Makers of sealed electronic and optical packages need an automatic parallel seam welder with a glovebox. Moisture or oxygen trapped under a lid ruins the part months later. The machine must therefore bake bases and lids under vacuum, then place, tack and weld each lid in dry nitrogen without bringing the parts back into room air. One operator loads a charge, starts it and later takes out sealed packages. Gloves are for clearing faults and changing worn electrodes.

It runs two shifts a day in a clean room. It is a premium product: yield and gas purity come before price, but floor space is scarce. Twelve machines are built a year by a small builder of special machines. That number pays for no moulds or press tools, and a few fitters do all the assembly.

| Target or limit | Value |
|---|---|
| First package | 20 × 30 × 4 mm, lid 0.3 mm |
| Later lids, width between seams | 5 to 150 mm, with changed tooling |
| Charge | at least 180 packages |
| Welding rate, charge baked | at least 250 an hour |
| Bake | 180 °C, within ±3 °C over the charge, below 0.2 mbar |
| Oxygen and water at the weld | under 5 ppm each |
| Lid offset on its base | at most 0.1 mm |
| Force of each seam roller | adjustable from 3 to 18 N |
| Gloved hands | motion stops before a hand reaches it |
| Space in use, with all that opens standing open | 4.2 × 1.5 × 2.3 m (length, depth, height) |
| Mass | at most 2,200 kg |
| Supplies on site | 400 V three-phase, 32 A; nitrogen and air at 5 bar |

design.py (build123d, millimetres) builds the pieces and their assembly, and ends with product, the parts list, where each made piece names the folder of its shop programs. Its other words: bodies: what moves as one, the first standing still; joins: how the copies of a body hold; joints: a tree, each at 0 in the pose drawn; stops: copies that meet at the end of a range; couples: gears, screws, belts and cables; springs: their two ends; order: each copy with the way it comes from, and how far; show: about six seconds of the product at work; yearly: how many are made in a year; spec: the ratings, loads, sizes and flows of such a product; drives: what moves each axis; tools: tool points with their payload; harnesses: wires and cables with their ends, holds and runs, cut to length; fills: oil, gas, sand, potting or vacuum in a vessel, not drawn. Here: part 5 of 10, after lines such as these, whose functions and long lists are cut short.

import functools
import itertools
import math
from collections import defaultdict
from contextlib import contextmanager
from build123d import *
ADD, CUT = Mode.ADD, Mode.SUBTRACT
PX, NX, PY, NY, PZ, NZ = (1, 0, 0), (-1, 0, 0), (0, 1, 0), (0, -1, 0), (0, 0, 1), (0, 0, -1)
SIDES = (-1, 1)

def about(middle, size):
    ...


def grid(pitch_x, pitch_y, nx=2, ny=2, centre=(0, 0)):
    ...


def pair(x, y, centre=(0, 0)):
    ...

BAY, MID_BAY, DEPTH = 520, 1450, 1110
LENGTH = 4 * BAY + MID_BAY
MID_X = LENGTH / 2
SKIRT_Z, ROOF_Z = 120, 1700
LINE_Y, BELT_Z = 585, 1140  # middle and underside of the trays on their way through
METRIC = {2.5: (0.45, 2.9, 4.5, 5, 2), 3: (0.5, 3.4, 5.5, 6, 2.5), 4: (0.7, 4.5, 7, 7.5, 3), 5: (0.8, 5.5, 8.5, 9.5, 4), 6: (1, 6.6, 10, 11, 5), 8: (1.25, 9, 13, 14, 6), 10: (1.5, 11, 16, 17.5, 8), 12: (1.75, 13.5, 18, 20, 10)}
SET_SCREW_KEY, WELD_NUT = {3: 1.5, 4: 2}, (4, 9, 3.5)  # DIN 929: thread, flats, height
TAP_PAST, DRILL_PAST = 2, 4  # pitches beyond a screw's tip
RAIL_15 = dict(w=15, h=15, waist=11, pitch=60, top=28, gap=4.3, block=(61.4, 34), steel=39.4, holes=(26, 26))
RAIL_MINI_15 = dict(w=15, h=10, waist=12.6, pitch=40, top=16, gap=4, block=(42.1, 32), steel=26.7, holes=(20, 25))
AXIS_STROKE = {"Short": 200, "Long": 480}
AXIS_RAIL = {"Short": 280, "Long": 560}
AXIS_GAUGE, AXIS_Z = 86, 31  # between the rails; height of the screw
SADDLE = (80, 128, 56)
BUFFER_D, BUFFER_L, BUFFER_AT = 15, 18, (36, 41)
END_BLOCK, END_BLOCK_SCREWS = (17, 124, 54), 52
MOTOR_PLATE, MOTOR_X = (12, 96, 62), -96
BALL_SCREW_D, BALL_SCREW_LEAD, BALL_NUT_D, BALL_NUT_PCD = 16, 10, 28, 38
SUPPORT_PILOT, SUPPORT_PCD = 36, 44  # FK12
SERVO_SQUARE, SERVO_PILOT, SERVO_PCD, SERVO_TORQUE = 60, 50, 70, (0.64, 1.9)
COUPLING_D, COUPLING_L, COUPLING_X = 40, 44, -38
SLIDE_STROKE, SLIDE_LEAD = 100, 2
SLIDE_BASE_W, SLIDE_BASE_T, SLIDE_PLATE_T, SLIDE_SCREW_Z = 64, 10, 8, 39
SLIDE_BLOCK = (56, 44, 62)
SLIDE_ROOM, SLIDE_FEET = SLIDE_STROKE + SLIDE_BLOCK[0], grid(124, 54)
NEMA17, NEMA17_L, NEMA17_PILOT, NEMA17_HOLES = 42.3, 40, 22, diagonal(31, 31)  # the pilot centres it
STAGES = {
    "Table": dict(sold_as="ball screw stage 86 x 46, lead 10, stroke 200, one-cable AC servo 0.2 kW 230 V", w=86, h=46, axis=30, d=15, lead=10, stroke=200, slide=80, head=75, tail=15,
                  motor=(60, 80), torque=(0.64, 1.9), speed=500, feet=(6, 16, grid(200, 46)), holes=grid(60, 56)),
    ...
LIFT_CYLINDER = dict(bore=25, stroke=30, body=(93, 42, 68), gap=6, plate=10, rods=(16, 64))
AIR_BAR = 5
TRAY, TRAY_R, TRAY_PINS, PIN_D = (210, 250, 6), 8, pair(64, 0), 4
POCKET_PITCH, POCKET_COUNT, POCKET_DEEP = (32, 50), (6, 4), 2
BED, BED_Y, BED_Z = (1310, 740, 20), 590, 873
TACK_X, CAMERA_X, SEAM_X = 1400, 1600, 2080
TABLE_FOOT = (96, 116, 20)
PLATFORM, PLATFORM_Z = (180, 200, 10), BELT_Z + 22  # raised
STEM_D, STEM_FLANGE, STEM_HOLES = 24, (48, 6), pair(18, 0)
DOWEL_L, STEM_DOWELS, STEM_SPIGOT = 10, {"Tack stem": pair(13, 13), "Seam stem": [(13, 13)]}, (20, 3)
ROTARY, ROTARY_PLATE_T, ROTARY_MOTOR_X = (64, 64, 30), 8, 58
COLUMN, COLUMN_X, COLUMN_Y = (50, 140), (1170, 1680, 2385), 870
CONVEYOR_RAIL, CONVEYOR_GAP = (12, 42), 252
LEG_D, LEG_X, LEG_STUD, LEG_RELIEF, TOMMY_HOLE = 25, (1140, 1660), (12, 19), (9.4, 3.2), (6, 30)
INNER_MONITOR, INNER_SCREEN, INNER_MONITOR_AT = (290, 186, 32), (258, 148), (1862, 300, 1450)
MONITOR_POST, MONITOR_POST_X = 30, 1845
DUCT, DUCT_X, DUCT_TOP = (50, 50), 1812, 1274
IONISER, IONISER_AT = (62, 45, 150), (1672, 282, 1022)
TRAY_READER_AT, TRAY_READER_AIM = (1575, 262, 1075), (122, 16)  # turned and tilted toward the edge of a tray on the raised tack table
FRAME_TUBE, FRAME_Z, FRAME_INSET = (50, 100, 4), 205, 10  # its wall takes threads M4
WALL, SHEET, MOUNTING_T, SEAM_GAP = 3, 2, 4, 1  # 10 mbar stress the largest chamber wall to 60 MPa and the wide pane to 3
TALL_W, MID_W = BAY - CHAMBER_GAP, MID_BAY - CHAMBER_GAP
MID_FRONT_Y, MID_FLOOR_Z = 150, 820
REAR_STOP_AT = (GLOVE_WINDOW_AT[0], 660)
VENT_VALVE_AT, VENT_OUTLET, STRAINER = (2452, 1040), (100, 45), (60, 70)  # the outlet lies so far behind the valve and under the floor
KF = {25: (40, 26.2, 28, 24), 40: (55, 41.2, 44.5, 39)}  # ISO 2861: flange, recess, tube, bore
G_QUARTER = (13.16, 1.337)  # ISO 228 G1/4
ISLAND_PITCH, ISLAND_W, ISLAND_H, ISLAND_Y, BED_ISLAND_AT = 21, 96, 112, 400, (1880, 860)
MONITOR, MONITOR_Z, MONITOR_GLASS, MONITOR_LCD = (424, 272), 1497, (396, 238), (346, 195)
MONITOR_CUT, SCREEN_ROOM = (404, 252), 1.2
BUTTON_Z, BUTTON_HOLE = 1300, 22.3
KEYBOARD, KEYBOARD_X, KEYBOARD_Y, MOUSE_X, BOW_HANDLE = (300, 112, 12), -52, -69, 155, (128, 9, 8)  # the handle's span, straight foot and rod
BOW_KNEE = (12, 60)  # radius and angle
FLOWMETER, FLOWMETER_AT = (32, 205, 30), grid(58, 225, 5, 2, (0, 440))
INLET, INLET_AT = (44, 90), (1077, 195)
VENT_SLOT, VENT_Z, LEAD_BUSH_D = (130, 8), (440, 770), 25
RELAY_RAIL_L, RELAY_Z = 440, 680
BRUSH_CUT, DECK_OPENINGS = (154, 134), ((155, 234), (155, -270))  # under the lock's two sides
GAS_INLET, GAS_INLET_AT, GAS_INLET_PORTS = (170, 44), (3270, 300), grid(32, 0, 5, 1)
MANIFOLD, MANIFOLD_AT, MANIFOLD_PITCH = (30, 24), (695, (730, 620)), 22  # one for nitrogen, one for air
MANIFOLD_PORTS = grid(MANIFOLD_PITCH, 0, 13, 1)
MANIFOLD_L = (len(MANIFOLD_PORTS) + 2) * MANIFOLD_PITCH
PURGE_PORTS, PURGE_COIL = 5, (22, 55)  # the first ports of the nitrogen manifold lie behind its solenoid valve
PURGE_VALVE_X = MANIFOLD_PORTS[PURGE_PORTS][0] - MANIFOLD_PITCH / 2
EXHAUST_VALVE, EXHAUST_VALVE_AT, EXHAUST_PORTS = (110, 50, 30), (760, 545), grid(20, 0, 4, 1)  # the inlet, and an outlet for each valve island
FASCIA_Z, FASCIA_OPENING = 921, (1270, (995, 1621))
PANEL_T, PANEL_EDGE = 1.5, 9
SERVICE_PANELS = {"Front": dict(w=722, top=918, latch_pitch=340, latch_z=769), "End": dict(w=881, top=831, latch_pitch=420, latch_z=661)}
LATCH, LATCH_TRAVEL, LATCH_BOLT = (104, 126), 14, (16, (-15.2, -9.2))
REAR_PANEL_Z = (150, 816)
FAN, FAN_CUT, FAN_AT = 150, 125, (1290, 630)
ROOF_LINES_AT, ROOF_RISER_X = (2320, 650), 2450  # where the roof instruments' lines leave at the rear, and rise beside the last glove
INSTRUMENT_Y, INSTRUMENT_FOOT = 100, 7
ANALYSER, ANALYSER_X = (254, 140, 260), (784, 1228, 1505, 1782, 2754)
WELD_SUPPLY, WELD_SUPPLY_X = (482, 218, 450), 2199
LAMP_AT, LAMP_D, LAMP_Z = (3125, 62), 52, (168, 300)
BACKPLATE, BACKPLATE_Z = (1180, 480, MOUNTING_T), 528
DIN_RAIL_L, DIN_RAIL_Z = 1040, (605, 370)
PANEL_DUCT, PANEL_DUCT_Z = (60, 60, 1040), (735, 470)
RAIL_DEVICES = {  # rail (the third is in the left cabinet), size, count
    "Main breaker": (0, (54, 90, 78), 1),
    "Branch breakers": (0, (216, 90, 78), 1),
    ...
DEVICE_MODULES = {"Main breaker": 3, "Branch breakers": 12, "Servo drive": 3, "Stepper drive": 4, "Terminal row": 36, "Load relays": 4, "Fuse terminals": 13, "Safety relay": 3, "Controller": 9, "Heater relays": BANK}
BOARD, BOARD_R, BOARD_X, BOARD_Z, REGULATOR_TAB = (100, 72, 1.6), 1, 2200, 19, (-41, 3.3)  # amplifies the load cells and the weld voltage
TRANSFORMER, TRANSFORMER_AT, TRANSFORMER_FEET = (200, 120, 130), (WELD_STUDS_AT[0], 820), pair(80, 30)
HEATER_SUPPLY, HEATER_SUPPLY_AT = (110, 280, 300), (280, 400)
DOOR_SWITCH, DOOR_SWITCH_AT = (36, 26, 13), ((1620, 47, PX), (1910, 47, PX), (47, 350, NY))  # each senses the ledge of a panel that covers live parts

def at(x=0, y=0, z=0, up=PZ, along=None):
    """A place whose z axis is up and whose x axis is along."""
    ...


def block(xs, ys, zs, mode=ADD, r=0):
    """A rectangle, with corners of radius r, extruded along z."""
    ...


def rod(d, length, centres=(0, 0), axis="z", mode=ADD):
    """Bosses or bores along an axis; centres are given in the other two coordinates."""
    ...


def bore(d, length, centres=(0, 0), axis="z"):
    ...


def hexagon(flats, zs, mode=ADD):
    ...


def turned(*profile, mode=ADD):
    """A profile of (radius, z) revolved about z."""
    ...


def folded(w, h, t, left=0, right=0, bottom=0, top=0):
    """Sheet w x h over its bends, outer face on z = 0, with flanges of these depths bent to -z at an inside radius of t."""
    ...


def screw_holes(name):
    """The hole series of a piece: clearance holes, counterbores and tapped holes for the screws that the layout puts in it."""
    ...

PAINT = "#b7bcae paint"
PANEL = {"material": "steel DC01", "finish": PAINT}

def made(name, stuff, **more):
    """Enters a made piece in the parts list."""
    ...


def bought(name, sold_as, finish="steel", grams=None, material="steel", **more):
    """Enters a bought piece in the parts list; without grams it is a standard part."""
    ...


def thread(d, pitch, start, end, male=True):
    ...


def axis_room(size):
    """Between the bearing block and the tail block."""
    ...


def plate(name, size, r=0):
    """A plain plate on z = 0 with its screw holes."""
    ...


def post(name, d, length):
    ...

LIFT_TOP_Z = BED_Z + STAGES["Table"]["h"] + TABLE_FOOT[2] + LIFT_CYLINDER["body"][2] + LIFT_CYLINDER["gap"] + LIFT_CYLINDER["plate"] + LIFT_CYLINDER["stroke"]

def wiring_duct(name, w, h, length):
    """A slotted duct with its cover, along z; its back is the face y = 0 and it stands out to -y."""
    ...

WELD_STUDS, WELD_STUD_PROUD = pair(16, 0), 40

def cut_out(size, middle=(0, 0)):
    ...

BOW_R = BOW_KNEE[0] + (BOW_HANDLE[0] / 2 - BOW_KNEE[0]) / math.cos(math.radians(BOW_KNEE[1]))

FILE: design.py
@made("Bow handle", {"material": "stainless steel 304", "finish": "chrome"})
def make_bow_handle():
    half, foot = BOW_HANDLE[0] / 2, BOW_HANDLE[1]
    with BuildPart() as p:
        with BuildLine() as bow:
            path = Line((-half, 0), (-half, foot))
            for radius, angle in (BOW_KNEE, (BOW_R, 180 - 2 * BOW_KNEE[1]), BOW_KNEE):
                path = JernArc(path @ 1, path % 1, radius, -angle)
            Line(path @ 1, (half, 0))
        with BuildSketch():
            with Locations((-half, 0)):
                Circle(BOW_HANDLE[2] / 2)
        sweep(path=Plane.XZ * bow.wire())
        screw_holes("Bow handle")
    return p.part


@bought("Flap magnet", "block magnet 30 x 10 x 6, self-adhesive", "nickel", 13)
def make_flap_magnet():
    return plate("Flap magnet", (30, 10, 6))


def keyboard():
    w, d, h = KEYBOARD
    with BuildPart() as p:
        block(w, d, (0, h - 4), r=5)
        with BuildSketch(Plane.XY.offset(h - 4)):
            with GridLocations(19, 19, 15, 5):
                Rectangle(15, 15)
        extrude(amount=4)
    return p.part


@bought("Keyboard", "compact USB keyboard 5 V", "black plastic", 380, "ABS")
def make_keyboard():
    return keyboard()


@bought("Cordless keyboard", "compact cordless keyboard with its own battery", "black plastic", 400, "ABS")
def make_cordless_keyboard():
    return keyboard()


@bought("Mouse", "cordless mouse with its own battery", "black plastic", 90, "ABS")
def make_mouse():
    with BuildPart() as p:
        for z, length, width in ((0, 52, 32), (10, 54, 34), (24, 42, 27), (31, 18, 12)):
            with BuildSketch(Plane.XY.offset(z)):
                Ellipse(length, width)
        loft()
        block((8, 60), 1, (17, 32), CUT)  # between the two keys
        rod(20, 6, (30, 21), "y")
    return p.part


# ---- Bought panel devices, each held by its own clip, collar or nut
PANEL_PC = "industrial panel computer 15.6 inch, 24 V 45 W, with clamp brackets"


@bought("Monitor case", PANEL_PC, "#bdbab2 paint", 3800, "aluminium")
def make_monitor_case():
    with BuildPart() as p:
        block(*MONITOR, (0, 6), r=10)
        chamfer(p.edges().group_by(Axis.Z)[-1], 1.5)
        block(MONITOR_CUT[0] - 0.1, MONITOR_CUT[1] - 0.1, (-52, 0))
        block(*MONITOR_GLASS, (3, 6), CUT, r=8)
    return p.part


@bought("Monitor glass", PANEL_PC, "#111214 plastic", 200, "glass")
def make_monitor_glass():
    with BuildPart() as p:
        block(*MONITOR_GLASS, (3, 6), r=8)
        block(*(size + 2 * SCREEN_ROOM for size in MONITOR_LCD), (3, 6), CUT)
    return p.part


@bought("Monitor display", PANEL_PC, "#cfc4ea plastic", 400, "glass")
def make_monitor_display():
    with BuildPart() as p:
        block(*MONITOR_LCD, (3, 5.5))
    return p.part


@bought("Vision display", PANEL_PC, "#55535c plastic", 400, "glass")
def make_vision_display():
    return make_monitor_display()


def push_button():
    with BuildPart() as p:
        turned((0, -40), (BUTTON_HOLE / 2 - 0.05, -40), (BUTTON_HOLE / 2 - 0.05, 0), (13.5, 0), (12, 3), (9, 3), (9, 2), (8, 2), (8, 4), (0, 4))
    return p.part


@bought("Green button", "lit push button 22, green, 24 V, with clamp collar", "#3f9a48 plastic", 30, "PC")
def make_green_button():
    return push_button()


@bought("Blue button", "lit push button 22, blue, 24 V, with clamp collar", "#3c50c0 plastic", 30, "PC")
def make_blue_button():
    return push_button()


@bought("Red button", "lit push button 22, red, 24 V, with clamp collar", "#d8403c plastic", 30, "PC")
def make_red_button():
    return push_button()

@bought("Key switch", "key switch 22, 24 V, with clamp collar", "#4a463e plastic", 45, "zinc")
def make_key_switch():
    with BuildPart() as p:
        add(push_button())
        block(2, 9, (-6, 4), CUT)
    return p.part


STOP_UNIT = "emergency stop 22, mushroom 40, 2 NC, with guard and clamp collar"


@bought("Stop guard", STOP_UNIT, "#d9912a plastic", 90, "PA6")
def make_stop_guard():
    with BuildPart() as p:
        turned((0, -45), (BUTTON_HOLE / 2 - 0.05, -45), (BUTTON_HOLE / 2 - 0.05, 0), (41, 0), (37, 38), (32, 38), (30, 5), (0, 5))
        block(90, 26, (16, 38), CUT)
        bore(12.1, (-10, 5))
        bore(16, (-20, -10))
    return p.part


@bought("Stop mushroom", STOP_UNIT, "#9c2a20 plastic", 20, "PA6")
def make_stop_mushroom():
    with BuildPart() as p:
        turned((0, -15), (7.9, -15), (7.9, -10), (6, -10), (6, 20), (20, 22), (20, 31), (14, 35), (0, 36))
    return p.part


ISOLATOR = "main isolator 3-pole 63 A 400 V with N and PE terminals, plate 88, lockable, with clamp frame"


@bought("Isolator body", ISOLATOR, "#d2ab32 plastic", 380, "PA6")
def make_isolator_body():
    with BuildPart() as p:
        block(88, 88, (0, 12), r=6)
        block(65.9, 65.9, (-70, 0))
        bore(10.1, (-20, 12))
        block((-5, 22), (-5, 22), (-20.05, -11.95), CUT)
    return p.part


@bought("Isolator knob", ISOLATOR, "#8f1a14 plastic", 110, "PA6")
def make_isolator_knob():
    with BuildPart() as p:
        turned((0, -20), (5, -20), (5, 12.05), (41, 12.05), (40, 34), (0, 34))
        block(16, (-48, 38), (30, 56), r=6)
        block((0, 20), 10, (-20, -12))
    return p.part


def panel_meter(square, cut, deep, keys):
    """Case of IEC 61554, with its display window over a row of keys."""
    with BuildPart() as p:
        block(square, square, (0, 10), r=1.5)
        block(cut - 0.1, cut - 0.1, (-deep, 0))
        block(square - 10, (square / 2 - 28, square / 2 - 4), (9, 10), CUT)
        block(square - 10, about(-square / 3, square / 5), (9.6, 10), CUT)  # key pad
        rod(square / 8, (9, 11), grid(square / 5, 0, keys, 1, (0, -square / 3)))
    return p.part


CONTROLLER = "PID temperature controller 48 x 48, 230 V, type K input, SSR output, with clip"
READOUT = "vacuum readout 96 x 96, 230 V, with clip"


@bought("Temperature controller", CONTROLLER, "#2b2a26 plastic", 120, "ABS")
def make_temperature_controller():
    return panel_meter(48, 45, 84, 4)


@bought("Vacuum readout", READOUT, "#858b86 plastic", 600, "ABS")
def make_vacuum_readout():
    return panel_meter(96, 92, 110, 3)


@bought("Readout display", READOUT, "#a82420 plastic", 2.4, "acrylic")
def make_readout_display():
    with BuildPart() as p:
        block(86, (20, 44), (9, 10))
    return p.part


@bought("Flowmeter", "panel flowmeter for nitrogen 2 to 20 l/min with needle valve and clamp bracket", "#c4c3b8 plastic", 260, "acrylic")
def make_flowmeter():
    w, h, d = FLOWMETER
    with BuildPart() as p:
        block(w, h, (0, d), r=3)
        bore(12, (50 - h / 2, h / 2 - 30), (0, d), "y")
        rod(12.1, (-22, 0), pair(0, 80))
        rod(22, (d, d + 6), (0, h / 2 - 15))
        rod(14, (d, d + 8), (0, -80))  # the needle valve's knob
        rod(26, (d + 8, d + 26), (0, -80))
        chamfer(p.edges().sort_by(Axis.Z)[-1], 2)
    return p.part


@bought("Regulator", "pressure regulator 0.05 to 0.7 MPa, G1/4, neck M30 x 1.5", "#a8352c plastic", 130, "PA6", threads=[thread(30, 1.5, [0, 0, 0], [0, 0, 7])])
def make_regulator():
    with BuildPart() as p:
        turned((0, -SHEET), (15, -SHEET), (15, 7), (13.5, 7), (13, 28), (0, 28))
        block(40, 40, (-55, -SHEET))
    return p.part


@bought("Regulator nut", "ring nut M30 x 1.5", "#bdbab2 plastic", 4, "PA6", threads=[thread(30, 1.5, [0, 0, 0], [0, 0, 6], False)])
def make_regulator_nut():
    with BuildPart() as p:
        rod(40, (0, 6))
        bore(30, (0, 6))
    return p.part


@bought("Cable inlet", "split cable entry plate 90 x 44 with clamp frame", "black plastic", 35, "PA6")
def make_cable_inlet():
    with BuildPart() as p:
        block(*INLET, (0, 6), r=5)
        block(INLET[0] - 12.1, INLET[1] - 12.1, (-6, 0))
        bore(20, (-6, 6), (0, 26))
    return p.part


@bought("Gas inlet", "bulkhead plate with five ports G1/4 and clamp frame", "aluminium", 250, "aluminium")
def make_gas_inlet():
    """Nitrogen, air, forming gas, its exhaust, and the purifier's relief"""
    with BuildPart() as p:
        block(*GAS_INLET, (0, 4), r=5)
        block(GAS_INLET[0] - 12.1, GAS_INLET[1] - 12.1, (-14, 0))
        bore(G_QUARTER[0], (-8, 4), GAS_INLET_PORTS)
        bore(5, (-14, 0), GAS_INLET_PORTS)
    return p.part


def manifold_bar(name):
    w, h = MANIFOLD
    with BuildPart() as p:
        block(MANIFOLD_L, w, (0, h), r=2)
        bore(10, len(MANIFOLD_PORTS) * MANIFOLD_PITCH - 8, (0, h / 2), "x")
        bore(5, (h / 2, h), MANIFOLD_PORTS)
        screw_holes(name)
    return p.part


@bought("Manifold", "manifold bar with 13 self-sealing push-in ports", "aluminium", 520, "aluminium")
def make_manifold():
    return manifold_bar("Manifold")


@bought("Nitrogen manifold", "manifold bar with 13 capped compression ports, five behind a purge solenoid valve 24 V 5 W", "aluminium", 700, "aluminium")
def make_nitrogen_manifold():
    with BuildPart() as p:
        add(manifold_bar("Nitrogen manifold"))
        rod(PURGE_COIL[0], (MANIFOLD[0] / 2, MANIFOLD[0] / 2 + PURGE_COIL[1]), (PURGE_VALVE_X, MANIFOLD[1] / 2), "y")
    return p.part


@bought("Safety exhaust valve", "two-channel monitored 3/2 safety exhaust valve with soft start, silencer and three outlets, 24 V 2 x 1.5 W, PL e", "aluminium", 480, "aluminium")
def make_safety_exhaust_valve():
    """Without current in both coils it shuts off the nitrogen to the valve islands and empties them"""
    length, w, h = EXHAUST_VALVE
    with BuildPart() as p:
        block(length, w, (0, h), r=3)
        rod(18, (length / 2, length / 2 + 30), (0, h / 2), "x")  # silencer
        bore(8, (EXHAUST_PORTS[0][0] - 4, EXHAUST_PORTS[-1][0] + 4), (0, h / 2), "x")
        bore(5, (h / 2, h), EXHAUST_PORTS)
        screw_holes("Safety exhaust valve")
    return p.part


# ---- Fascia and service panels
FASCIA_MID_Z = (FASCIA_Z + ROOF_Z) / 2
FRONT_PANEL_X = (-MID_BAY / 4, MID_BAY / 4)


@made("Fascia", PANEL)
def make_fascia():
    w, zs = FASCIA_OPENING
    h = ROOF_Z - FASCIA_Z
    with BuildPart() as p:
        folded(MID_W, h, SHEET, *[MID_FRONT_Y] * 4)
        cut_out((w, zs[1] - zs[0]), (0, sum(zs) / 2 - FASCIA_MID_Z))
        for middle in FRONT_PANEL_X:
            for x, _ in pair(SERVICE_PANELS["Front"]["latch_pitch"] / 2, 0, (middle, 0)):
                block(about(x, LATCH_BOLT[0] + 2), about(-h / 2, 10), (LATCH_BOLT[1][0] - 1, LATCH_BOLT[1][1] + 0.4), CUT)
    return p.part


@made("Reveal sill", PANEL)
def make_reveal_sill():
    return plate("Reveal sill", (FASCIA_OPENING[0] + 2 * SHEET, MID_FRONT_Y - SHEET, SHEET))


@made("Reveal jamb", PANEL)
def make_reveal_jamb():
    return plate("Reveal jamb", (MID_FRONT_Y - SHEET, FASCIA_OPENING[1][1] - FASCIA_OPENING[1][0], SHEET))


def service_panel(kind):
    size = SERVICE_PANELS[kind]
    h = size["top"] - SKIRT_Z
    with BuildPart() as p:
        folded(size["w"], h, PANEL_T, *[PANEL_EDGE] * 4)
        for x, y in pair(size["latch_pitch"] / 2, 0, (0, size["latch_z"] - SKIRT_Z - h / 2)):
            cut_out(LATCH, (x, y))
            if kind == "End":
                block(about(x, LATCH_BOLT[0] + 1), about(h / 2, 10), (-PANEL_EDGE, -4), CUT)
    return p.part


@made("Front service panel", PANEL)
def make_front_service_panel():
    return service_panel("Front")


@made("End service panel", PANEL)
def make_end_service_panel():
    return service_panel("End")


@made("Panel ledge", PANEL)
def make_panel_ledge():
    return plate("Panel ledge", (500, 30, WALL))


@bought("Panel magnet", "pot magnet 32 x 8.5, 80 N, self-adhesive", "nickel", 45)
def make_panel_magnet():
    return post("Panel magnet", 32, FRAME_INSET - PANEL_T)


LATCH_UNIT = "flush slide latch 104 x 126 with sprung steel bolt 16 x 6 and clamp frame"


@bought("Latch housing", LATCH_UNIT, "black plastic", 110, "PA6")
def make_latch_housing():
    with BuildPart() as p:
        block(LATCH[0] - 0.1, LATCH[1] - 0.1, (-24, 3), r=3)
        block(LATCH[0] + 12, LATCH[1] + 12, (-PANEL_T - 2, -PANEL_T))
        block(72, (-46, -18), (-21, 3), CUT)
        block(76, (-4 - LATCH_TRAVEL, 46), (-12.05, 3), CUT)
        block(LATCH_BOLT[0] + 0.1, (0, LATCH[1]), (LATCH_BOLT[1][0] - 0.05, LATCH_BOLT[1][1] + 0.05), CUT)
    return p.part


def latch_bolt(kind):
    tip = SERVICE_PANELS[kind]["top"] - SERVICE_PANELS[kind]["latch_z"] + LATCH_TRAVEL - 1
    with BuildPart() as p:
        block(75.8, (-4, 46), (-12, 1))
        block(60, (4, 38), (-3, 1), CUT, r=4)
        block(LATCH_BOLT[0], (40, tip), LATCH_BOLT[1])
        if kind == "End":  # its nose stands behind the deck's skirt
            block(LATCH_BOLT[0], (tip - 20, tip), (LATCH_BOLT[1][0], -4.5))
    return p.part


@bought("Front latch bolt", LATCH_UNIT, "#1c1e1c plastic", 150, "steel")
def make_front_latch_bolt():
    return latch_bolt("Front")


@bought("End latch bolt", LATCH_UNIT, "#1c1e1c plastic", 175, "steel")
def make_end_latch_bolt():
    return latch_bolt("End")


@made("Rear cover", PANEL)
def make_rear_cover():
    middle = sum(REAR_PANEL_Z) / 2
    with BuildPart() as p:
        block(MID_W, REAR_PANEL_Z[1] - REAR_PANEL_Z[0], (0, SHEET), r=4)
        with BuildSketch():
            with GridLocations(130, 22, 8, 6):
                SlotOverall(100, 6)
        extrude(amount=SHEET, mode=CUT)
        block(about(MID_X - FAN_AT[0], FAN_CUT), about(FAN_AT[1] - middle, FAN_CUT), (0, SHEET), CUT)
        block(about(MID_X - ROOF_LINES_AT[0], BRUSH_CUT[0]), about(ROOF_LINES_AT[1] - middle, BRUSH_CUT[1]), (0, SHEET), CUT)
        bore(BUTTON_HOLE, (0, SHEET), (MID_X - REAR_STOP_AT[0], REAR_STOP_AT[1] - middle))
        bore(KF[25][0] + 4, (0, SHEET), (MID_X - VENT_VALVE_AT[0], MID_FLOOR_Z - VENT_OUTLET[1] - middle))
        screw_holes("Rear cover")
    return p.part


@bought("Cabinet fan", "snap-in filter fan 150, 55 m3/h, 24 V 5 W", "#c9cbc4 plastic", 480, "ABS")
def make_cabinet_fan():
    with BuildPart() as p:
        block(FAN, FAN, (0, 6), r=6)
        block(FAN_CUT - 0.4, FAN_CUT - 0.4, (-45, 0))
        block(FAN_CUT + 1.2, 20, (-SHEET - 2, -SHEET - 0.05))  # barbs
        bore(FAN_CUT - 5, (-45, 2))
        for _, y in grid(0, 12, 1, 9):
            block(FAN_CUT - 10, about(y, 7), (2, 6), CUT)
        rod(44, (-45, 2))
    return p.part


@bought("Brush grommet", "snap-in brush grommet for an opening of 154 x 134", "black plastic", 45, "PA6")
def make_brush_grommet():
    w, d = BRUSH_CUT
    with BuildPart() as p:
        block(w + 12, d + 12, (0, 3), r=6)
        block(w - 0.4, d - 0.4, (-SHEET - 2, 0))
        block(20, d + 1.2, (-SHEET - 2, -SHEET - 0.05))  # barbs
        block(w - 4, d - 4, (-SHEET - 2, 3), CUT, r=5)  # bristles close it round the lines
    return p.part


@bought("Lead bush", "snap bush for a hole of 25", "black plastic", 2, "PA6")
def make_lead_bush():
    r = LEAD_BUSH_D / 2
    with BuildPart() as p:
        turned((10, 1.5), (r + 2, 1.5), (r + 2, 0), (r - 0.1, 0), (r - 0.1, -SHEET - 0.05), (r + 0.4, -SHEET - 0.05), (r - 0.5, -6), (10, -6))
    return p.part


@bought("Weld nut", "hexagon weld nut DIN 929 M4, unplated", PAINT, 1.2, threads=[thread(WELD_NUT[0], 0.7, [0, 0, 0], [0, 0, WELD_NUT[2]], False)])
def make_weld_nut():
    """Without its pilot and its three projections"""
    d, flats, h = WELD_NUT
    with BuildPart() as p:
        hexagon(flats, (0, h))
        bore(d, (0, h))
    return p.part


@bought("Door switch", "inductive safety switch 36 x 26, two channels, 24 V 1 W", "#e0b820 plastic", 45, "PA6")
def make_door_switch():
    return plate("Door switch", DOOR_SWITCH, 2)


# ---- On the roof
def bench_case(size):
    """Its front is z = 0 and its underside y = 0."""
    w, h, d = size
    block(w, (0, h), (-d, 0), r=3)
    rod(22, (-INSTRUMENT_FOOT, 0), grid(w - 60, d - 110, centre=(0, -d / 2 - 5)), "y")


ANALYSER_UNIT = "bench gas analyser, oxygen or dew point, with sample pump and flowmeter, 230 V 20 W"
ANALYSER_SCREEN_AT, ANALYSER_BUTTONS = (-14, 72), pair(0, 30, (-80, 72))


@bought("Analyser case", ANALYSER_UNIT, "#a3a297 paint", 4500, "steel")
def make_analyser_case():
    w, h, d = ANALYSER
    with BuildPart() as button:
        rod(22, (-2, 12))
        fillet(button.edges().sort_by(Axis.Z)[-1], 3)
    with BuildPart() as p:
        bench_case(ANALYSER)
        block(w - 4, (2, h - 2), (2 - d, -8), CUT)
        block(w - 50, about(72, 92), (-2, 0), CUT)
        block(about(80, 24), about(72, 84), (-2, 12), r=3)
        bore(9, (62, 108), (80, 12), "y")  # sight tube of the sample flowmeter
        rod(18, (12, 26), (80, 48))
        with Locations(*ANALYSER_BUTTONS):
            add(button.part)
    return p.part


@bought("Analyser meter", ANALYSER_UNIT, "#454b5c plastic", 40, "ABS")
def make_analyser_meter():
    with BuildPart() as p:
        block(96, 82, (-2, 4), r=2)
        block(68, (-12, 30), (3, 4), CUT)
        rod(10, (4, 5), grid(19, 0, 4, 1, (0, -28)))
    return p.part


@bought("Analyser display", ANALYSER_UNIT, "#8fb6ff plastic", 6, "glass")
def make_analyser_display():
    with BuildPart() as p:
        block(68, (-12, 30), (3, 4))
    return p.part


WELD_UNIT = "inverter weld supply 3 kA, 8 kHz, 400 V 6 kVA, 19 inch 5U"
WELD_SCREEN, WELD_SCREEN_AT = (176, 104), (-28, 108)


@bought("Weld supply", WELD_UNIT, "#b4b3a4 paint", 24000, "steel")
def make_weld_supply():
    w, h, d = WELD_SUPPLY
    with BuildPart() as p:
        bench_case(WELD_SUPPLY)
        block(w - 12, (6, h - 6), (6 - d, -6), CUT)
        block(about(WELD_SCREEN_AT[0], 204), about(WELD_SCREEN_AT[1], 148), (0, 6), r=4)
        rod(26, (0, 14), (172, 52))
        block(about(152, 30), about(24, 16), (0, 5))
        for side in SIDES:  # rack handles
            x, (low, high) = side * (w / 2 - 36), about(h / 2, 144)
            with BuildLine() as bail:
                FilletPolyline((x, low, 0), (x, low, 32), (x, high, 32), (x, high, 0), radius=20)
            with BuildSketch() as section:
                with Locations((x, low)):
                    Circle(5)
            sweep(section.sketch, bail.wire())
            rod(16, (0, 4), [(x, low), (x, high)])
    return p.part


@bought("Weld supply screen", WELD_UNIT, "#3a3a3c plastic", 45, "glass")
def make_weld_supply_screen():
    return plate("Weld supply screen", (*WELD_SCREEN, 1))


TOWER = "signal lamp 50, three colours with buzzer, 24 V 3 W, folding foot"


@bought("Lamp post", TOWER, "chrome", 380, "aluminium")
def make_lamp_post():
    r = LAMP_D / 2
    with BuildPart() as p:
        turned((0, -14), (10.2, -14), (10.2, 0), (r, 0), (r, 52), (12, 62), (12, 80), (18, 90), (r, 135), (r, LAMP_Z[0]), (0, LAMP_Z[0]))
        bore(12, (-14, 150))
        screw_holes("Lamp post")
    return p.part


@bought("Lamp lens", TOWER, "#ffb63c plastic", 90, "PC")
def make_lamp_lens():
    with BuildPart() as p:
        rod(LAMP_D, LAMP_Z)
        fillet(p.edges().sort_by(Axis.Z)[-1], 4)
        bore(LAMP_D - 6, (LAMP_Z[0], LAMP_Z[1] - 4))
    return p.part


# ---- Electrics
@made("Backplate", {"material": "galvanised steel DX51D", "finish": "zinc steel"})
def make_backplate():
    return plate("Backplate", BACKPLATE, 4)


def top_hat_rail(name, length):
    with BuildPart() as p:
        block(length, 27, (0, 7.5))
        block(length, 35, (6.5, 7.5))
        block(length, 25, (1, 7.5), CUT)
        screw_holes(name)
    return p.part


@bought("DIN rail", "top hat rail 35 x 7.5, EN 60715, 1040 long", "zinc steel", 340)
def make_din_rail():
    return top_hat_rail("DIN rail", DIN_RAIL_L)


@bought("Relay rail", "top hat rail 35 x 7.5, EN 60715, 440 long", "zinc steel", 145)
def make_relay_rail():
    return top_hat_rail("Relay rail", RELAY_RAIL_L)


@bought("Panel duct", "slotted wiring duct 60 x 60, self-adhesive", "#8c9094 plastic", 560, "PVC")
def make_panel_duct():
    return wiring_duct("Panel duct", *PANEL_DUCT)


def rail_foot(w):
    """Hooks behind the flanges of a rail 35 x 7.5, EN 60715."""
    block(w, 35.05, (6.45, 7.5), CUT)
    block(w, 34, (4, 7.5), CUT)


def rail_device(name, toggles=False, fins=False):
    """A row of like modules with a seam between each two; a breaker has a toggle and two clamp screws on each pole."""
    (w, h, d), count = RAIL_DEVICES[name][1], DEVICE_MODULES.get(name, 1)
    pitch, shoulder = w / count, 0.7 * d
    with BuildPart() as p:
        block(w, h, (4, shoulder))
        block(w, 0.55 * h, (4, d))
        rail_foot(w)
        for x, _ in grid(pitch, 0, count - 1, 1):
            block(about(x, 0.8), h, (shoulder - 1, d), CUT)
        if toggles:
            bore(7, (shoulder - 6, shoulder), grid(pitch, 0.78 * h, count, 2))
            for x, _ in grid(pitch, 0, count, 1):
                block(about(x, 12), (2, 9), (d, d + 9))
        if fins:
            for x, _ in grid(8, 0, w // 8 - 1, 1):
                block(about(x, 5), h, (12, 24), CUT)
    return p.part


@bought("Main breaker", "circuit breaker 3-pole C32 400 V", "#d8d8d4 plastic", 360, "PA6")
def make_main_breaker():
    return rail_device("Main breaker", toggles=True)


@bought("Branch breakers", "bank of twelve circuit breakers C6 to C16 on a three-phase comb", "#d8d8d4 plastic", 1440, "PA6")
def make_branch_breakers():
    return rail_device("Branch breakers", toggles=True)


@bought("Contactor", "rail contactor 3-pole 25 A with 24 V coil and mirror contact", "#55585c plastic", 520, "PA6")
def make_contactor():
    return rail_device("Contactor")


@bought("Safety relay", "configurable safety relay 24 V with twelve two-channel inputs and twelve outputs", "#e0b820 plastic", 420, "PA6")
def make_safety_relay():
    return rail_device("Safety relay")


@bought("Power supply", "rail supply 230 V to 24 V 20 A", "#9a9ea4 plastic", 1400, "PA6")
def make_power_supply():
    return rail_device("Power supply", fins=True)


@bought("Heater relays", "six solid state relays 60 V DC 10 A on a heat sink, each with a fuse 6.3 A", "#26282a plastic", 1100, "PA6")
def make_heater_relays():
    return rail_device("Heater relays", fins=True)


@bought("Terminal row", "row of 48 terminal blocks 6 mm2 with bridged neutral and earth terminals", "#8c9094 plastic", 500, "PA6")
def make_terminal_row():
    return rail_device("Terminal row")


@bought("Load relays", "module of four relays 230 V 10 A with 24 V coils", "#3c78b0 plastic", 210, "PA6")
def make_load_relays():
    return rail_device("Load relays")


@bought("Fuse terminals", "24 V distributor with twelve fuses of 2 to 6 A", "#8c9094 plastic", 240, "PA6")
def make_fuse_terminals():
    return rail_device("Fuse terminals")


@bought("Controller", "motion PLC with 48 inputs, 40 outputs and an 8-port Ethernet switch with power, 24 V 20 W", "#3c4650 plastic", 1100, "PA6")
def make_controller():
    return rail_device("Controller")


@bought("Servo drive", "three-axis servo drive 230 V, to 0.4 kW an axis, for one-cable and separate encoders, with 24 V control supply and two-channel safe stop 1, torque off and brake control, PL e", "#26282a plastic", 2400, "PA6")
def make_servo_drive():
    return rail_device("Servo drive", fins=True)


@bought("Stepper drive", "four-axis stepper drive 24 V 2 A with safe torque off, homes on a stop by stall detection", "#26282a plastic", 500, "PA6")
def make_stepper_drive():
    return rail_device("Stepper drive", fins=True)


@bought("Weld transformer", "inverter weld transformer with rectifier, 6 kVA, 500 V to 8 V, 3 kA, M8 terminals", "#2c3a4c paint", 12000, "aluminium and steel")
def make_weld_transformer():
    w, d, h = TRANSFORMER
    with BuildPart() as p:
        block(w, d, (0, h), r=8)
        for x, _ in grid(16, 0, 11, 1):  # cooling fins
            block(about(x, 8), (d / 2 - 15, d / 2), (6, h), CUT)
        rod(22, (h, h + 15), WELD_STUDS)
        rod(8, (h, h + 27), WELD_STUDS)
        screw_holes("Weld transformer")
    return p.part


@bought("Heater supply", "safety extra-low voltage supply, 3 x 400 V to 48 V DC 5 kW, fan cooled, three outputs fused at 40 A", "#9a9ea4 paint", 10000, "aluminium and steel")
def make_heater_supply():
    w, d, h = HEATER_SUPPLY
    with BuildPart() as p:
        block(w, d, (0, h), r=3)
        for y, z in grid(d, 14, 2, 16, (0, h / 2)):  # grilles
            block(w - 30, about(y, 6), about(z, 7), CUT)
        screw_holes("Heater supply")
    return p.part


@bought("Board carrier", "rail carrier for boards 72 x 100, with snap-on end caps", "#2f7a4a plastic", 55, "PA6")
def make_board_carrier():
    w, h, t = BOARD
    with BuildPart() as p:
        block(w + 6, h + 6, (4, BOARD_Z + t + 1))
        block(w - 1.2, h - 1.2, (10, BOARD_Z + t + 1), CUT)
        block(w + 0.2, h + 0.2, (BOARD_Z, BOARD_Z + t + 0.05), CUT)
        rail_foot(w + 6)
    return p.part


@made("Head board", {"material": "FR4", "finish": "green plastic"})
def make_head_board():
    with BuildPart() as p:
        block(*BOARD[:2], (0, BOARD[2]), r=BOARD_R)
        bore(3.5, (0, BOARD[2]), REGULATOR_TAB)
    return p.part


# ============================== Layout, in the order of assembly ==============================
PLACES, WHERE, HOLES = defaultdict(list), {}, defaultdict(set)
BODIES = defaultdict(list, frame=[])
ORDER, JOINS, JOINTS, STOPS, COUPLES, DRIVES, SPRINGS, TOOLS, MATES, FLOWS = ([] for _ in range(10))
BENCHES = [ORDER]
STANDARD = {"Cap screw": "ISO4762", "Button screw": "ISO7380", "Set screw": "ISO4026"}
BOLTS = {"Dome bolt": ("dome head bolt", 10), "Flange bolt": ("hexagon flange bolt to DIN 6921,", 7)}  # sold as, grams


def point(place, x=0, y=0, z=0):
    return tuple(round(v, 3) + 0.0 for v in (place * Pos(x, y, z)).position)


def heading(place, way):
    return [round(b - a, 3) + 0.0 for a, b in zip(point(place), point(place, *way))]


def piece_of(copy):
    return copy.rpartition("-")[0]


def lay(piece, place, body="frame"):
    """One more copy of a piece; gives its name."""
    PLACES[piece].append(place)
    copy = f"{piece}-{len(PLACES[piece])}"
    WHERE[copy] = place
    BODIES[body].append(copy)
    return copy


def step(copies, place, way=PZ, travel=60, path=None, in_place=None):
    """A step of the order; way and path are in the axes of place."""
    how = {"in_place": in_place} if in_place else {"path": [heading(place, move) for move in path]} if path else {"from": heading(place, way), "travel": travel}
    BENCHES[-1].append({"put": copies, **how})


def fit(piece, place, body="frame", way=PZ, travel=60, path=None, in_place=None, **joins):
    """Lays a copy, puts it in the order and joins it: weld=other, press=[others]."""
    copy = lay(piece, place, body)
    step([copy], place, way, travel, path, in_place)
    for how, others in joins.items():
        JOINS.extend([copy, other, how] for other in ([others] if isinstance(others, str) else others))
    return copy


def fit_unit(place, *parts, way=PZ, travel=60, path=None, **joins):
    """A bought unit, put in one step. Each part is (piece, body) or (piece, body, offset); the joins hold the first."""
    copies = [lay(piece, place * offset[0] if offset else place, body) for piece, body, *offset in parts]
    step(copies, place, way, travel, path)
    JOINS.extend([copies[0], other, how] for how, other in joins.items())
    return copies


@contextmanager
def bench(name, place=Location(), way=PZ, travel=100, path=None):
    """What is fitted inside is built aside, and then put in as one."""
    BENCHES.append([])
    yield
    steps = BENCHES.pop()
    BENCHES[-1].append({"group": name, "steps": steps})
    step(["@" + name], place, way, travel, path)


def hole(copy, kind, d, place, top, bottom):
    own = WHERE[copy].inverse() * place
    HOLES[piece_of(copy)].add((kind, d, point(own, z=top), point(own, z=bottom)))


def lifting_threads(copy, face, points, d, depth):
    """Tapped holes for the eye bolts (DIN 580) by which a heavy group is hoisted in."""
    for x, y in points:
        hole(copy, "tap", d, face * Pos(x, y), 0, -depth)
        hole(copy, "core", d - METRIC[d][0], face * Pos(x, y), 0, -depth - (DRILL_PAST - TAP_PAST) * METRIC[d][0])


def screws(d, length, face, points, through, into, kind="Cap screw", sunk=0, bite=None, travel=None, path=None, locked=False):
    """Screws that enter at points of a face, pass through copies and are tapped into one; sunk is the depth of their counterbores, bite their length in a bought unit, locked with thread locker."""
    name, (pitch, clear, _, sink, _) = f"{kind} M{d}x{length}", METRIC[d]
    through = [through] if isinstance(through, str) else through
    if kind in STANDARD:
        bought(name, f"{STANDARD[kind]} M{d}x{length}")
    else:
        bought(name, f"{BOLTS[kind][0]} M{d}x{length}, A2", "stainless steel", BOLTS[kind][1], "stainless steel 304", threads=[thread(d, pitch, [0, 0, 0], [0, 0, -length])])
    body = next(b for b, members in BODIES.items() if into in members)
    copies = []
    for x, y in points:
        seat = face * Pos(x, y, -sunk)
        copies.append(lay(name, seat, body))
        for copy in through:
            hole(copy, "clear", clear, seat, 0, -length)
        if sunk:
            hole(through[0], "sink", sink, seat, sunk, 0)
        if bite:
            hole(into, "tap", d, seat, bite - length, -length - 0.5)
        elif kind == "Set screw":
            hole(into, "tap", d, seat, d, -length - 1)
        elif piece_of(into) != "Weld nut":
            hole(into, "tap", d, seat, 0, -length - TAP_PAST * pitch)
            hole(into, "core", d - pitch, seat, 0, -length - DRILL_PAST * pitch)
    step(copies, face, PZ, travel or length + sunk + 2, path)
    JOINS.extend([copy, into, "glue"] for copy in copies if locked)  # of medium strength: they undo with a key
    return copies


def stud_in(piece, seat, into, d, length, body="frame"):
    """A bought piece that is screwed into a copy by its own stud."""
    pitch = METRIC[d][0]
    hole(into, "tap", d, seat, 0, -length - TAP_PAST * pitch)
    hole(into, "core", d - pitch, seat, 0, -length - DRILL_PAST * pitch)
    return fit(piece, seat, body, travel=length + 20)


def joint(name, kind, on, place, axis, limits=None, stops=(), **more):
    """A joint that moves the body of the same name; stops are the pairs that meet at the two ends."""
    JOINTS.append({"name": name, "type": kind, "on": on, "moves": name, "at": point(place), "axis": heading(place, axis), **({"range": list(limits)} if limits else {}), **more})
    STOPS.extend({"joint": name, "at": end, "between": list(between)} for end, between in zip(limits or (), stops) if between)


def drive(name, by, rated, peak, speed, brake=False):
    DRIVES.append({"joint": name, "by": list(by), "rated": round(rated, 2), "peak": round(peak, 2), "speed": speed, "brake": brake})


def bolt_circle(pcd):
    return grid(pcd / math.sqrt(2), pcd / math.sqrt(2))


def thrust(torque, lead):
    return round(2000 * math.pi * 0.9 * torque / lead)


def rail_holes(size, length):
    return grid(size["pitch"], 0, int((length - 10) // size["pitch"]) + 1, 1)


def ball_axis(name, size, seat, base, stands):
    """Rails, saddle, ball screw, bearings and servo on a base; the saddle stands so far from the motor's end. Gives the saddle and its top face."""
    room, stroke = axis_room(size), AXIS_STROKE[size]
    middle = seat * Pos(BUFFER_L + SADDLE[0] / 2 + stands, 0, 0)
    line, rotor = seat * at(0, 0, AXIS_Z, PX), name + " screw"
    carriages = []
    for side in SIDES:
        track = seat * Pos(room / 2, side * AXIS_GAUGE / 2, 0)
        rail = fit(f"{size} rail", track)
        screws(4, 16, track * Pos(0, 0, RAIL_15["h"]), rail_holes(RAIL_15, AXIS_RAIL[size]), rail, base, sunk=5.3)
        carriages.append(fit("Carriage", track * Pos(stands - stroke / 2, 0, 0), name, NX, stands + 80))
    with bench(name + " saddle", seat):
        saddle = fit("Saddle", middle, name)
        screw, nut = fit_unit(line, (f"{size} ball screw", rotor), ("Ball nut", name, Pos(0, 0, BUFFER_L + stands)), way=NZ, travel=room + 20 - stands)
        screws(5, 20, seat * at(BUFFER_L + stands - 10, 0, AXIS_Z, NX), bolt_circle(BALL_NUT_PCD), nut, saddle)
        blocks = []
        for piece, x, way in (("Bearing block", -END_BLOCK[0] / 2, NX), ("Tail block", room + END_BLOCK[0] / 2, PX)):
            end = fit(piece, seat * Pos(x, 0, 0), way=way)
            blocks.append((end, fit("Buffer", seat * (at(0, *BUFFER_AT, PX) if way == NX else at(room, *BUFFER_AT, NX)), travel=12)))
        support, _ = fit_unit(line, ("Screw support", "frame"), ("Screw support inner", rotor), way=NZ)
        screws(4, 20, seat * at(-27, 0, AXIS_Z, NX), bolt_circle(SUPPORT_PCD), support, blocks[0][0])
        _, inner = fit_unit(line * Pos(0, 0, room + 2), ("Tail bearing outer", "frame"), ("Tail bearing inner", rotor), travel=20, press=blocks[1][0])
        JOINS.append([inner, screw, "press"])
        coupling = fit("Coupling", line * Pos(0, 0, COUPLING_X), rotor, NZ, 20, clamp=screw)
    top = middle * Pos(0, 0, SADDLE[2])
    for side, carriage in zip(SIDES, carriages):
        screws(4, 25, top, grid(*RAIL_15["holes"], centre=(0, side * AXIS_GAUGE / 2)), saddle, carriage, sunk=7.5, bite=4.5)
    for end, _ in blocks:
        screws(6, 55, WHERE[end] * Pos(0, 0, END_BLOCK[2]), pair(0, END_BLOCK_SCREWS), end, base, sunk=9)
    plate = fit("Servo plate", seat * Pos(MOTOR_X + MOTOR_PLATE[0] / 2, 0, 0), travel=70)
    screws(5, 60, WHERE[plate] * Pos(0, 0, MOTOR_PLATE[2]), pair(0, 40), plate, base, sunk=11)
    motor = fit_unit(line * Pos(0, 0, MOTOR_X), ("Servo case", "frame"), ("Servo shaft", rotor), way=NZ, travel=35)
    JOINS.append([coupling, motor[1], "clamp"])
    screws(5, 16, seat * at(MOTOR_X - 7.5, 0, AXIS_Z, NX), bolt_circle(SERVO_PCD), motor[0], plate)
    joint(name, "slide", "frame", middle, PX, (-stands, stroke - stands), [(saddle, buffer) for _, buffer in blocks])
    joint(rotor, "hinge", "frame", line, PZ)
    COUPLES.append({"follows": rotor, "drive": name, "ratio": -360 / BALL_SCREW_LEAD, "between": [screw, nut], "unit": True})
    drive(name, motor, *(thrust(t, BALL_SCREW_LEAD) for t in SERVO_TORQUE), 3000 / 60 * BALL_SCREW_LEAD)
    return saddle, top


def lead_slide(name, seat, base, on, stands):
    """A stepper slide, screwed to a base with its middle at seat; the block stands so far from the motor. Gives the block and its top face."""
    room, stroke, lead = SLIDE_ROOM, SLIDE_STROKE, SLIDE_LEAD
    middle, rotor = seat * Pos(stands - stroke / 2, 0, 0), name + " screw"
    top, under = middle * Pos(0, 0, SLIDE_BLOCK[2]), seat * at(up=NZ)
    line = seat * at(-room / 2 - SLIDE_PLATE_T, 0, SLIDE_SCREW_Z, PX)
    with bench(name + " slide", seat, travel=70):
        foot = fit("Slide base", seat, on)
        rail = fit("Mini rail", seat * Pos(0, 0, SLIDE_BASE_T), on)
        screws(3, 12, seat * Pos(0, 0, SLIDE_BASE_T + RAIL_MINI_15["h"]), rail_holes(RAIL_MINI_15, room - 6), rail, foot, sunk=4.5)
        carriage = fit("Mini carriage", middle * Pos(0, 0, SLIDE_BASE_T), name, NX, stands + 60)
        slider = fit("Slide block", middle, name)
        screws(3, 30, top, grid(*RAIL_MINI_15["holes"]), slider, carriage, sunk=10, bite=4)
        nut = fit("Lead nut", line * Pos(0, 0, SLIDE_PLATE_T + stands + 7), name, NZ, 25)
        screws(3, 8, middle * at(3.5 - SLIDE_BLOCK[0] / 2, 0, SLIDE_SCREW_Z, NX), pair(8, 0), nut, slider)
        end_x = (room + SLIDE_PLATE_T) / 2
        with bench(name + " motor", seat, NX, stroke + 60):
            plate = fit("Stepper plate", seat * Pos(-end_x, 0, 0), on)
            motor = fit_unit(line, ("Screw stepper case", on), ("Lead screw", rotor), way=NZ, travel=stroke + 60)
            screws(3, 8, line * Pos(0, 0, SLIDE_PLATE_T), NEMA17_HOLES, plate, motor[0], sunk=3.5, bite=3.5)
        screws(4, 10, under, pair(0, 9, (-end_x, 0)), foot, plate, sunk=6)
    screws(4, 16, seat * Pos(0, 0, SLIDE_BASE_T), SLIDE_FEET, foot, base)
    joint(name, "slide", on, middle, PX, (-stands, stroke - stands), [(slider, plate), (slider, foot)])
    joint(rotor, "hinge", on, line, PZ)
    COUPLES.append({"follows": rotor, "drive": name, "ratio": -360 / lead, "between": [motor[1], nut], "unit": True})
    drive(name, motor, 200, 280, 20)
    return slider, top


def stage(name, kind, seat, base, on, stands, **more):
    """A bought ball screw stage on a base; its slide stands so far from the motor's end. Gives the slide and its top face."""
    size, rotor = STAGES[kind], name + " screw"
    shift, (d, length, points) = Pos(stands - size["stroke"] / 2, 0, 0), size["feet"]
    rail, screw, slide = fit_unit(seat, (f"{kind} stage rail", on), (f"{kind} stage screw", rotor), (f"{kind} stage slide", name, shift))
    screws(d, length, seat * Pos(0, 0, 10), points, rail, base, sunk=d + 0.5)
    joint(name, "slide", on, seat * shift, PX, (-stands, size["stroke"] - stands), [(slide, rail)] * 2, **more)
    joint(rotor, "hinge", on, seat * Pos(0, 0, size["axis"]), PX)
    COUPLES.append({"follows": rotor, "drive": name, "ratio": -360 / size["lead"], "between": [screw, slide], "unit": True})
    drive(name, (rail, screw), *(thrust(t, size["lead"]) for t in size["torque"]), size["speed"], "brake" in size["sold_as"])
    return slide, seat * shift * Pos(0, 0, size["h"])


def air_cylinder(name, piece, size, place, on, out, way=PZ, path=None):
    """An air cylinder that pushes along z of place and stands so far out. Gives its case and rod."""
    parts = fit_unit(place, (f"{piece} case", on), (f"{piece} rod", name, Pos(0, 0, out)), way=way, path=path)
    joint(name, "slide", on, place, PZ, (-out, size["stroke"] - out), [parts[::-1]] * 2)
    push = round(AIR_BAR / 10 * math.pi * size["bore"] ** 2 / 4)
    drive(name, parts, push, push, 100)
    return parts


def plate_face(rod_copy, size):
    """The outer face of a guided cylinder's plate."""
    return WHERE[rod_copy] * Pos(0, 0, size["body"][2] + size["gap"] + size["plate"])


HALF_TURN = Pos(LENGTH, 2 * LINE_Y, 0) * Rot(0, 0, 180)  # the unloading side is the loading side turned about the middle of the line
ENDS = (("load", Location()), ("unload", HALF_TURN))
BASE_ENDS = (Location(), Pos(LENGTH, DEPTH, 0) * Rot(0, 0, 180))  # floors, troughs and cabinet plates turn about the middle of the frame


def tray_pins(face, holder, body):
    for x, y in TRAY_PINS:
        fit("Tray pin", face * Pos(x, y, -4), body, travel=10, press=holder)


def stand_on_bed(piece, x, y, bed, d, points):
    """A post or column that is screwed to the bed from below."""
    copy = fit(piece, at(x, y, BED_Z))
    screws(d, 25, at(x, y, BED_Z - BED[2], NZ), points, bed, copy, sunk=d + 1)
    return copy


def screw_into_bed(piece, x, y, bed):
    hole(bed, "tap", LEG_STUD[0], at(x, y, BED_Z), 0, -BED[2])
    return fit(piece, at(x, y, BED_Z))


def table_base(name, x, bed):
    """A Y axis under the conveyor, with the cylinder that lifts a tray off the belts."""
    saddle, top = stage(f"{name} y", "Table", at(x, LINE_Y, BED_Z, along=NY), bed, "frame", STAGES["Table"]["stroke"] / 2)
    with bench(f"{name} table lift"):
        foot = fit("Table foot", top, f"{name} y")
        case, lifter = air_cylinder(f"{name} table", "Lift cylinder", LIFT_CYLINDER, top * Pos(0, 0, TABLE_FOOT[2]), f"{name} y", LIFT_CYLINDER["stroke"])
        screws(5, 20, top * at(up=NZ), pair(18, 14), foot, case, sunk=8, bite=8)
    screws(6, 30, top * Pos(0, 0, TABLE_FOOT[2]), STAGES["Table"]["holes"], foot, saddle, bite=10)
    return lifter

def table_top(name, x, body, carrier, foot_z, rows):
    """Stem, platform and the tray on it, with packages in these of its two middle rows."""
    foot = at(x, LINE_Y, foot_z, along=NY)
    with bench(f"{name.lower()} stem unit"):
        shaft = fit(f"{name} stem", foot, body)
        for centre in STEM_DOWELS[piece_of(shaft)]:
            fit("Stem dowel", foot * Pos(*centre, STEM_FLANGE[1] - DOWEL_L), body, NZ, 12, press=shaft)
            hole(carrier, "clear", PIN_D + 0.02, foot * Pos(*centre), 0, STEM_FLANGE[1] - DOWEL_L - 1)
    screws(4, 12, foot * Pos(0, 0, STEM_FLANGE[1]), STEM_HOLES, shaft, carrier, bite=6)
    face = at(x, LINE_Y, PLATFORM_Z)
    platform = fit("Platform", face * Pos(0, 0, -PLATFORM[2]), body)
    screws(4, 12, face, pair(6, 0), platform, shaft, sunk=4.2)
    tray_pins(face, platform, body)
    tray = fit("Tray", face, body, rests=platform)
    for row in rows:
        fit("Package", face * Pos(POCKET_PITCH[0] / 2, row * POCKET_PITCH[1] / 2, TRAY[2] - POCKET_DEEP), body, rests=tray)
    TOOLS.append({"on": platform, "at": point(face), "payload_kg": 2})


def bed_group():
    """The bed with all that stands on it but the conveyors, the table tops and the gantry."""
    bed = fit("Bed", at(MID_X, BED_Y, BED_Z - BED[2]))
    tack_lifter, seam_lifter = table_base("tack", TACK_X, bed), table_base("seam", SEAM_X, bed)
    face = at(SEAM_X, LINE_Y, LIFT_TOP_Z + ROTARY_PLATE_T)
    mount = fit("Rotary plate", face * Pos(0, 0, -ROTARY_PLATE_T), "seam table")
    screws(4, 10, face * Rot(0, 0, 90), STEM_HOLES, mount, seam_lifter, sunk=4, bite=6)
    rotary = fit_unit(face, ("Rotary case", "seam table"), ("Rotary output", "seam turn"), travel=100)
    screws(4, 30, face * Pos(0, 0, ROTARY[2]), grid(52, 52), rotary[0], mount, sunk=7)
    joint("seam turn", "hinge", "seam table", face, PZ, (-180, 180))
    drive("seam turn", rotary, 2.8, 8.5, 720)
    legs = {}
    for end, side_of in ENDS:
        for side in SIDES:
            legs[end, side] = [screw_into_bed("Conveyor leg", *point(side_of, x, LINE_Y + side * (CONVEYOR_GAP + CONVEYOR_RAIL[0]) / 2)[:2], bed) for x in LEG_X]
    upright = stand_on_bed("Camera post", CAMERA_X, LINE_Y + 22.5, bed, 5, pair(12, 0))
    camera = fit("Camera", at(CAMERA_X, LINE_Y, BED_Z + 155), way=NY)
    screws(3, 20, at(CAMERA_X, LINE_Y + 30.5, BED_Z + 155, PY), pair(0, 10), upright, camera, bite=4)
    columns = [stand_on_bed("Gantry column", x, COLUMN_Y, bed, 10, pair(0, 48)) for x in COLUMN_X]
    island = fit("Bed valve island", at(*BED_ISLAND_AT, BED_Z, along=PY))
    screws(6, 16, WHERE[island] * Pos(0, 0, 8), pair(0, 3.5 * ISLAND_PITCH), island, bed)
    x, y, z = INNER_MONITOR_AT
    mast = stand_on_bed("Monitor post", MONITOR_POST_X, y + DUCT[1] + MONITOR_POST / 2, bed, 5, pair(7, 7))
    monitor, _ = fit_unit(at(x, y, z, NY), ("Weld monitor", "frame"), ("Weld monitor screen", "frame", Pos(0, 0, -2)))
    screws(4, 35, at(MONITOR_POST_X, y + DUCT[1] + MONITOR_POST, z, PY), pair(0, 37.5), mast, monitor, bite=5)
    fit("Post duct", at(DUCT_X, y + DUCT[1], BED_Z + 30), way=NY, glue=mast)
    for piece, (x, y, _), turn in (("Ioniser", IONISER_AT, 0), ("Tray reader", TRAY_READER_AT, TRAY_READER_AIM[0])):
        screw_into_bed("Short post", x, y, bed)
        fit(piece, at(x, y, IONISER_AT[2]) * Rot(0, 0, turn), travel=20)
    return bed, legs, columns, tack_lifter, rotary[1]
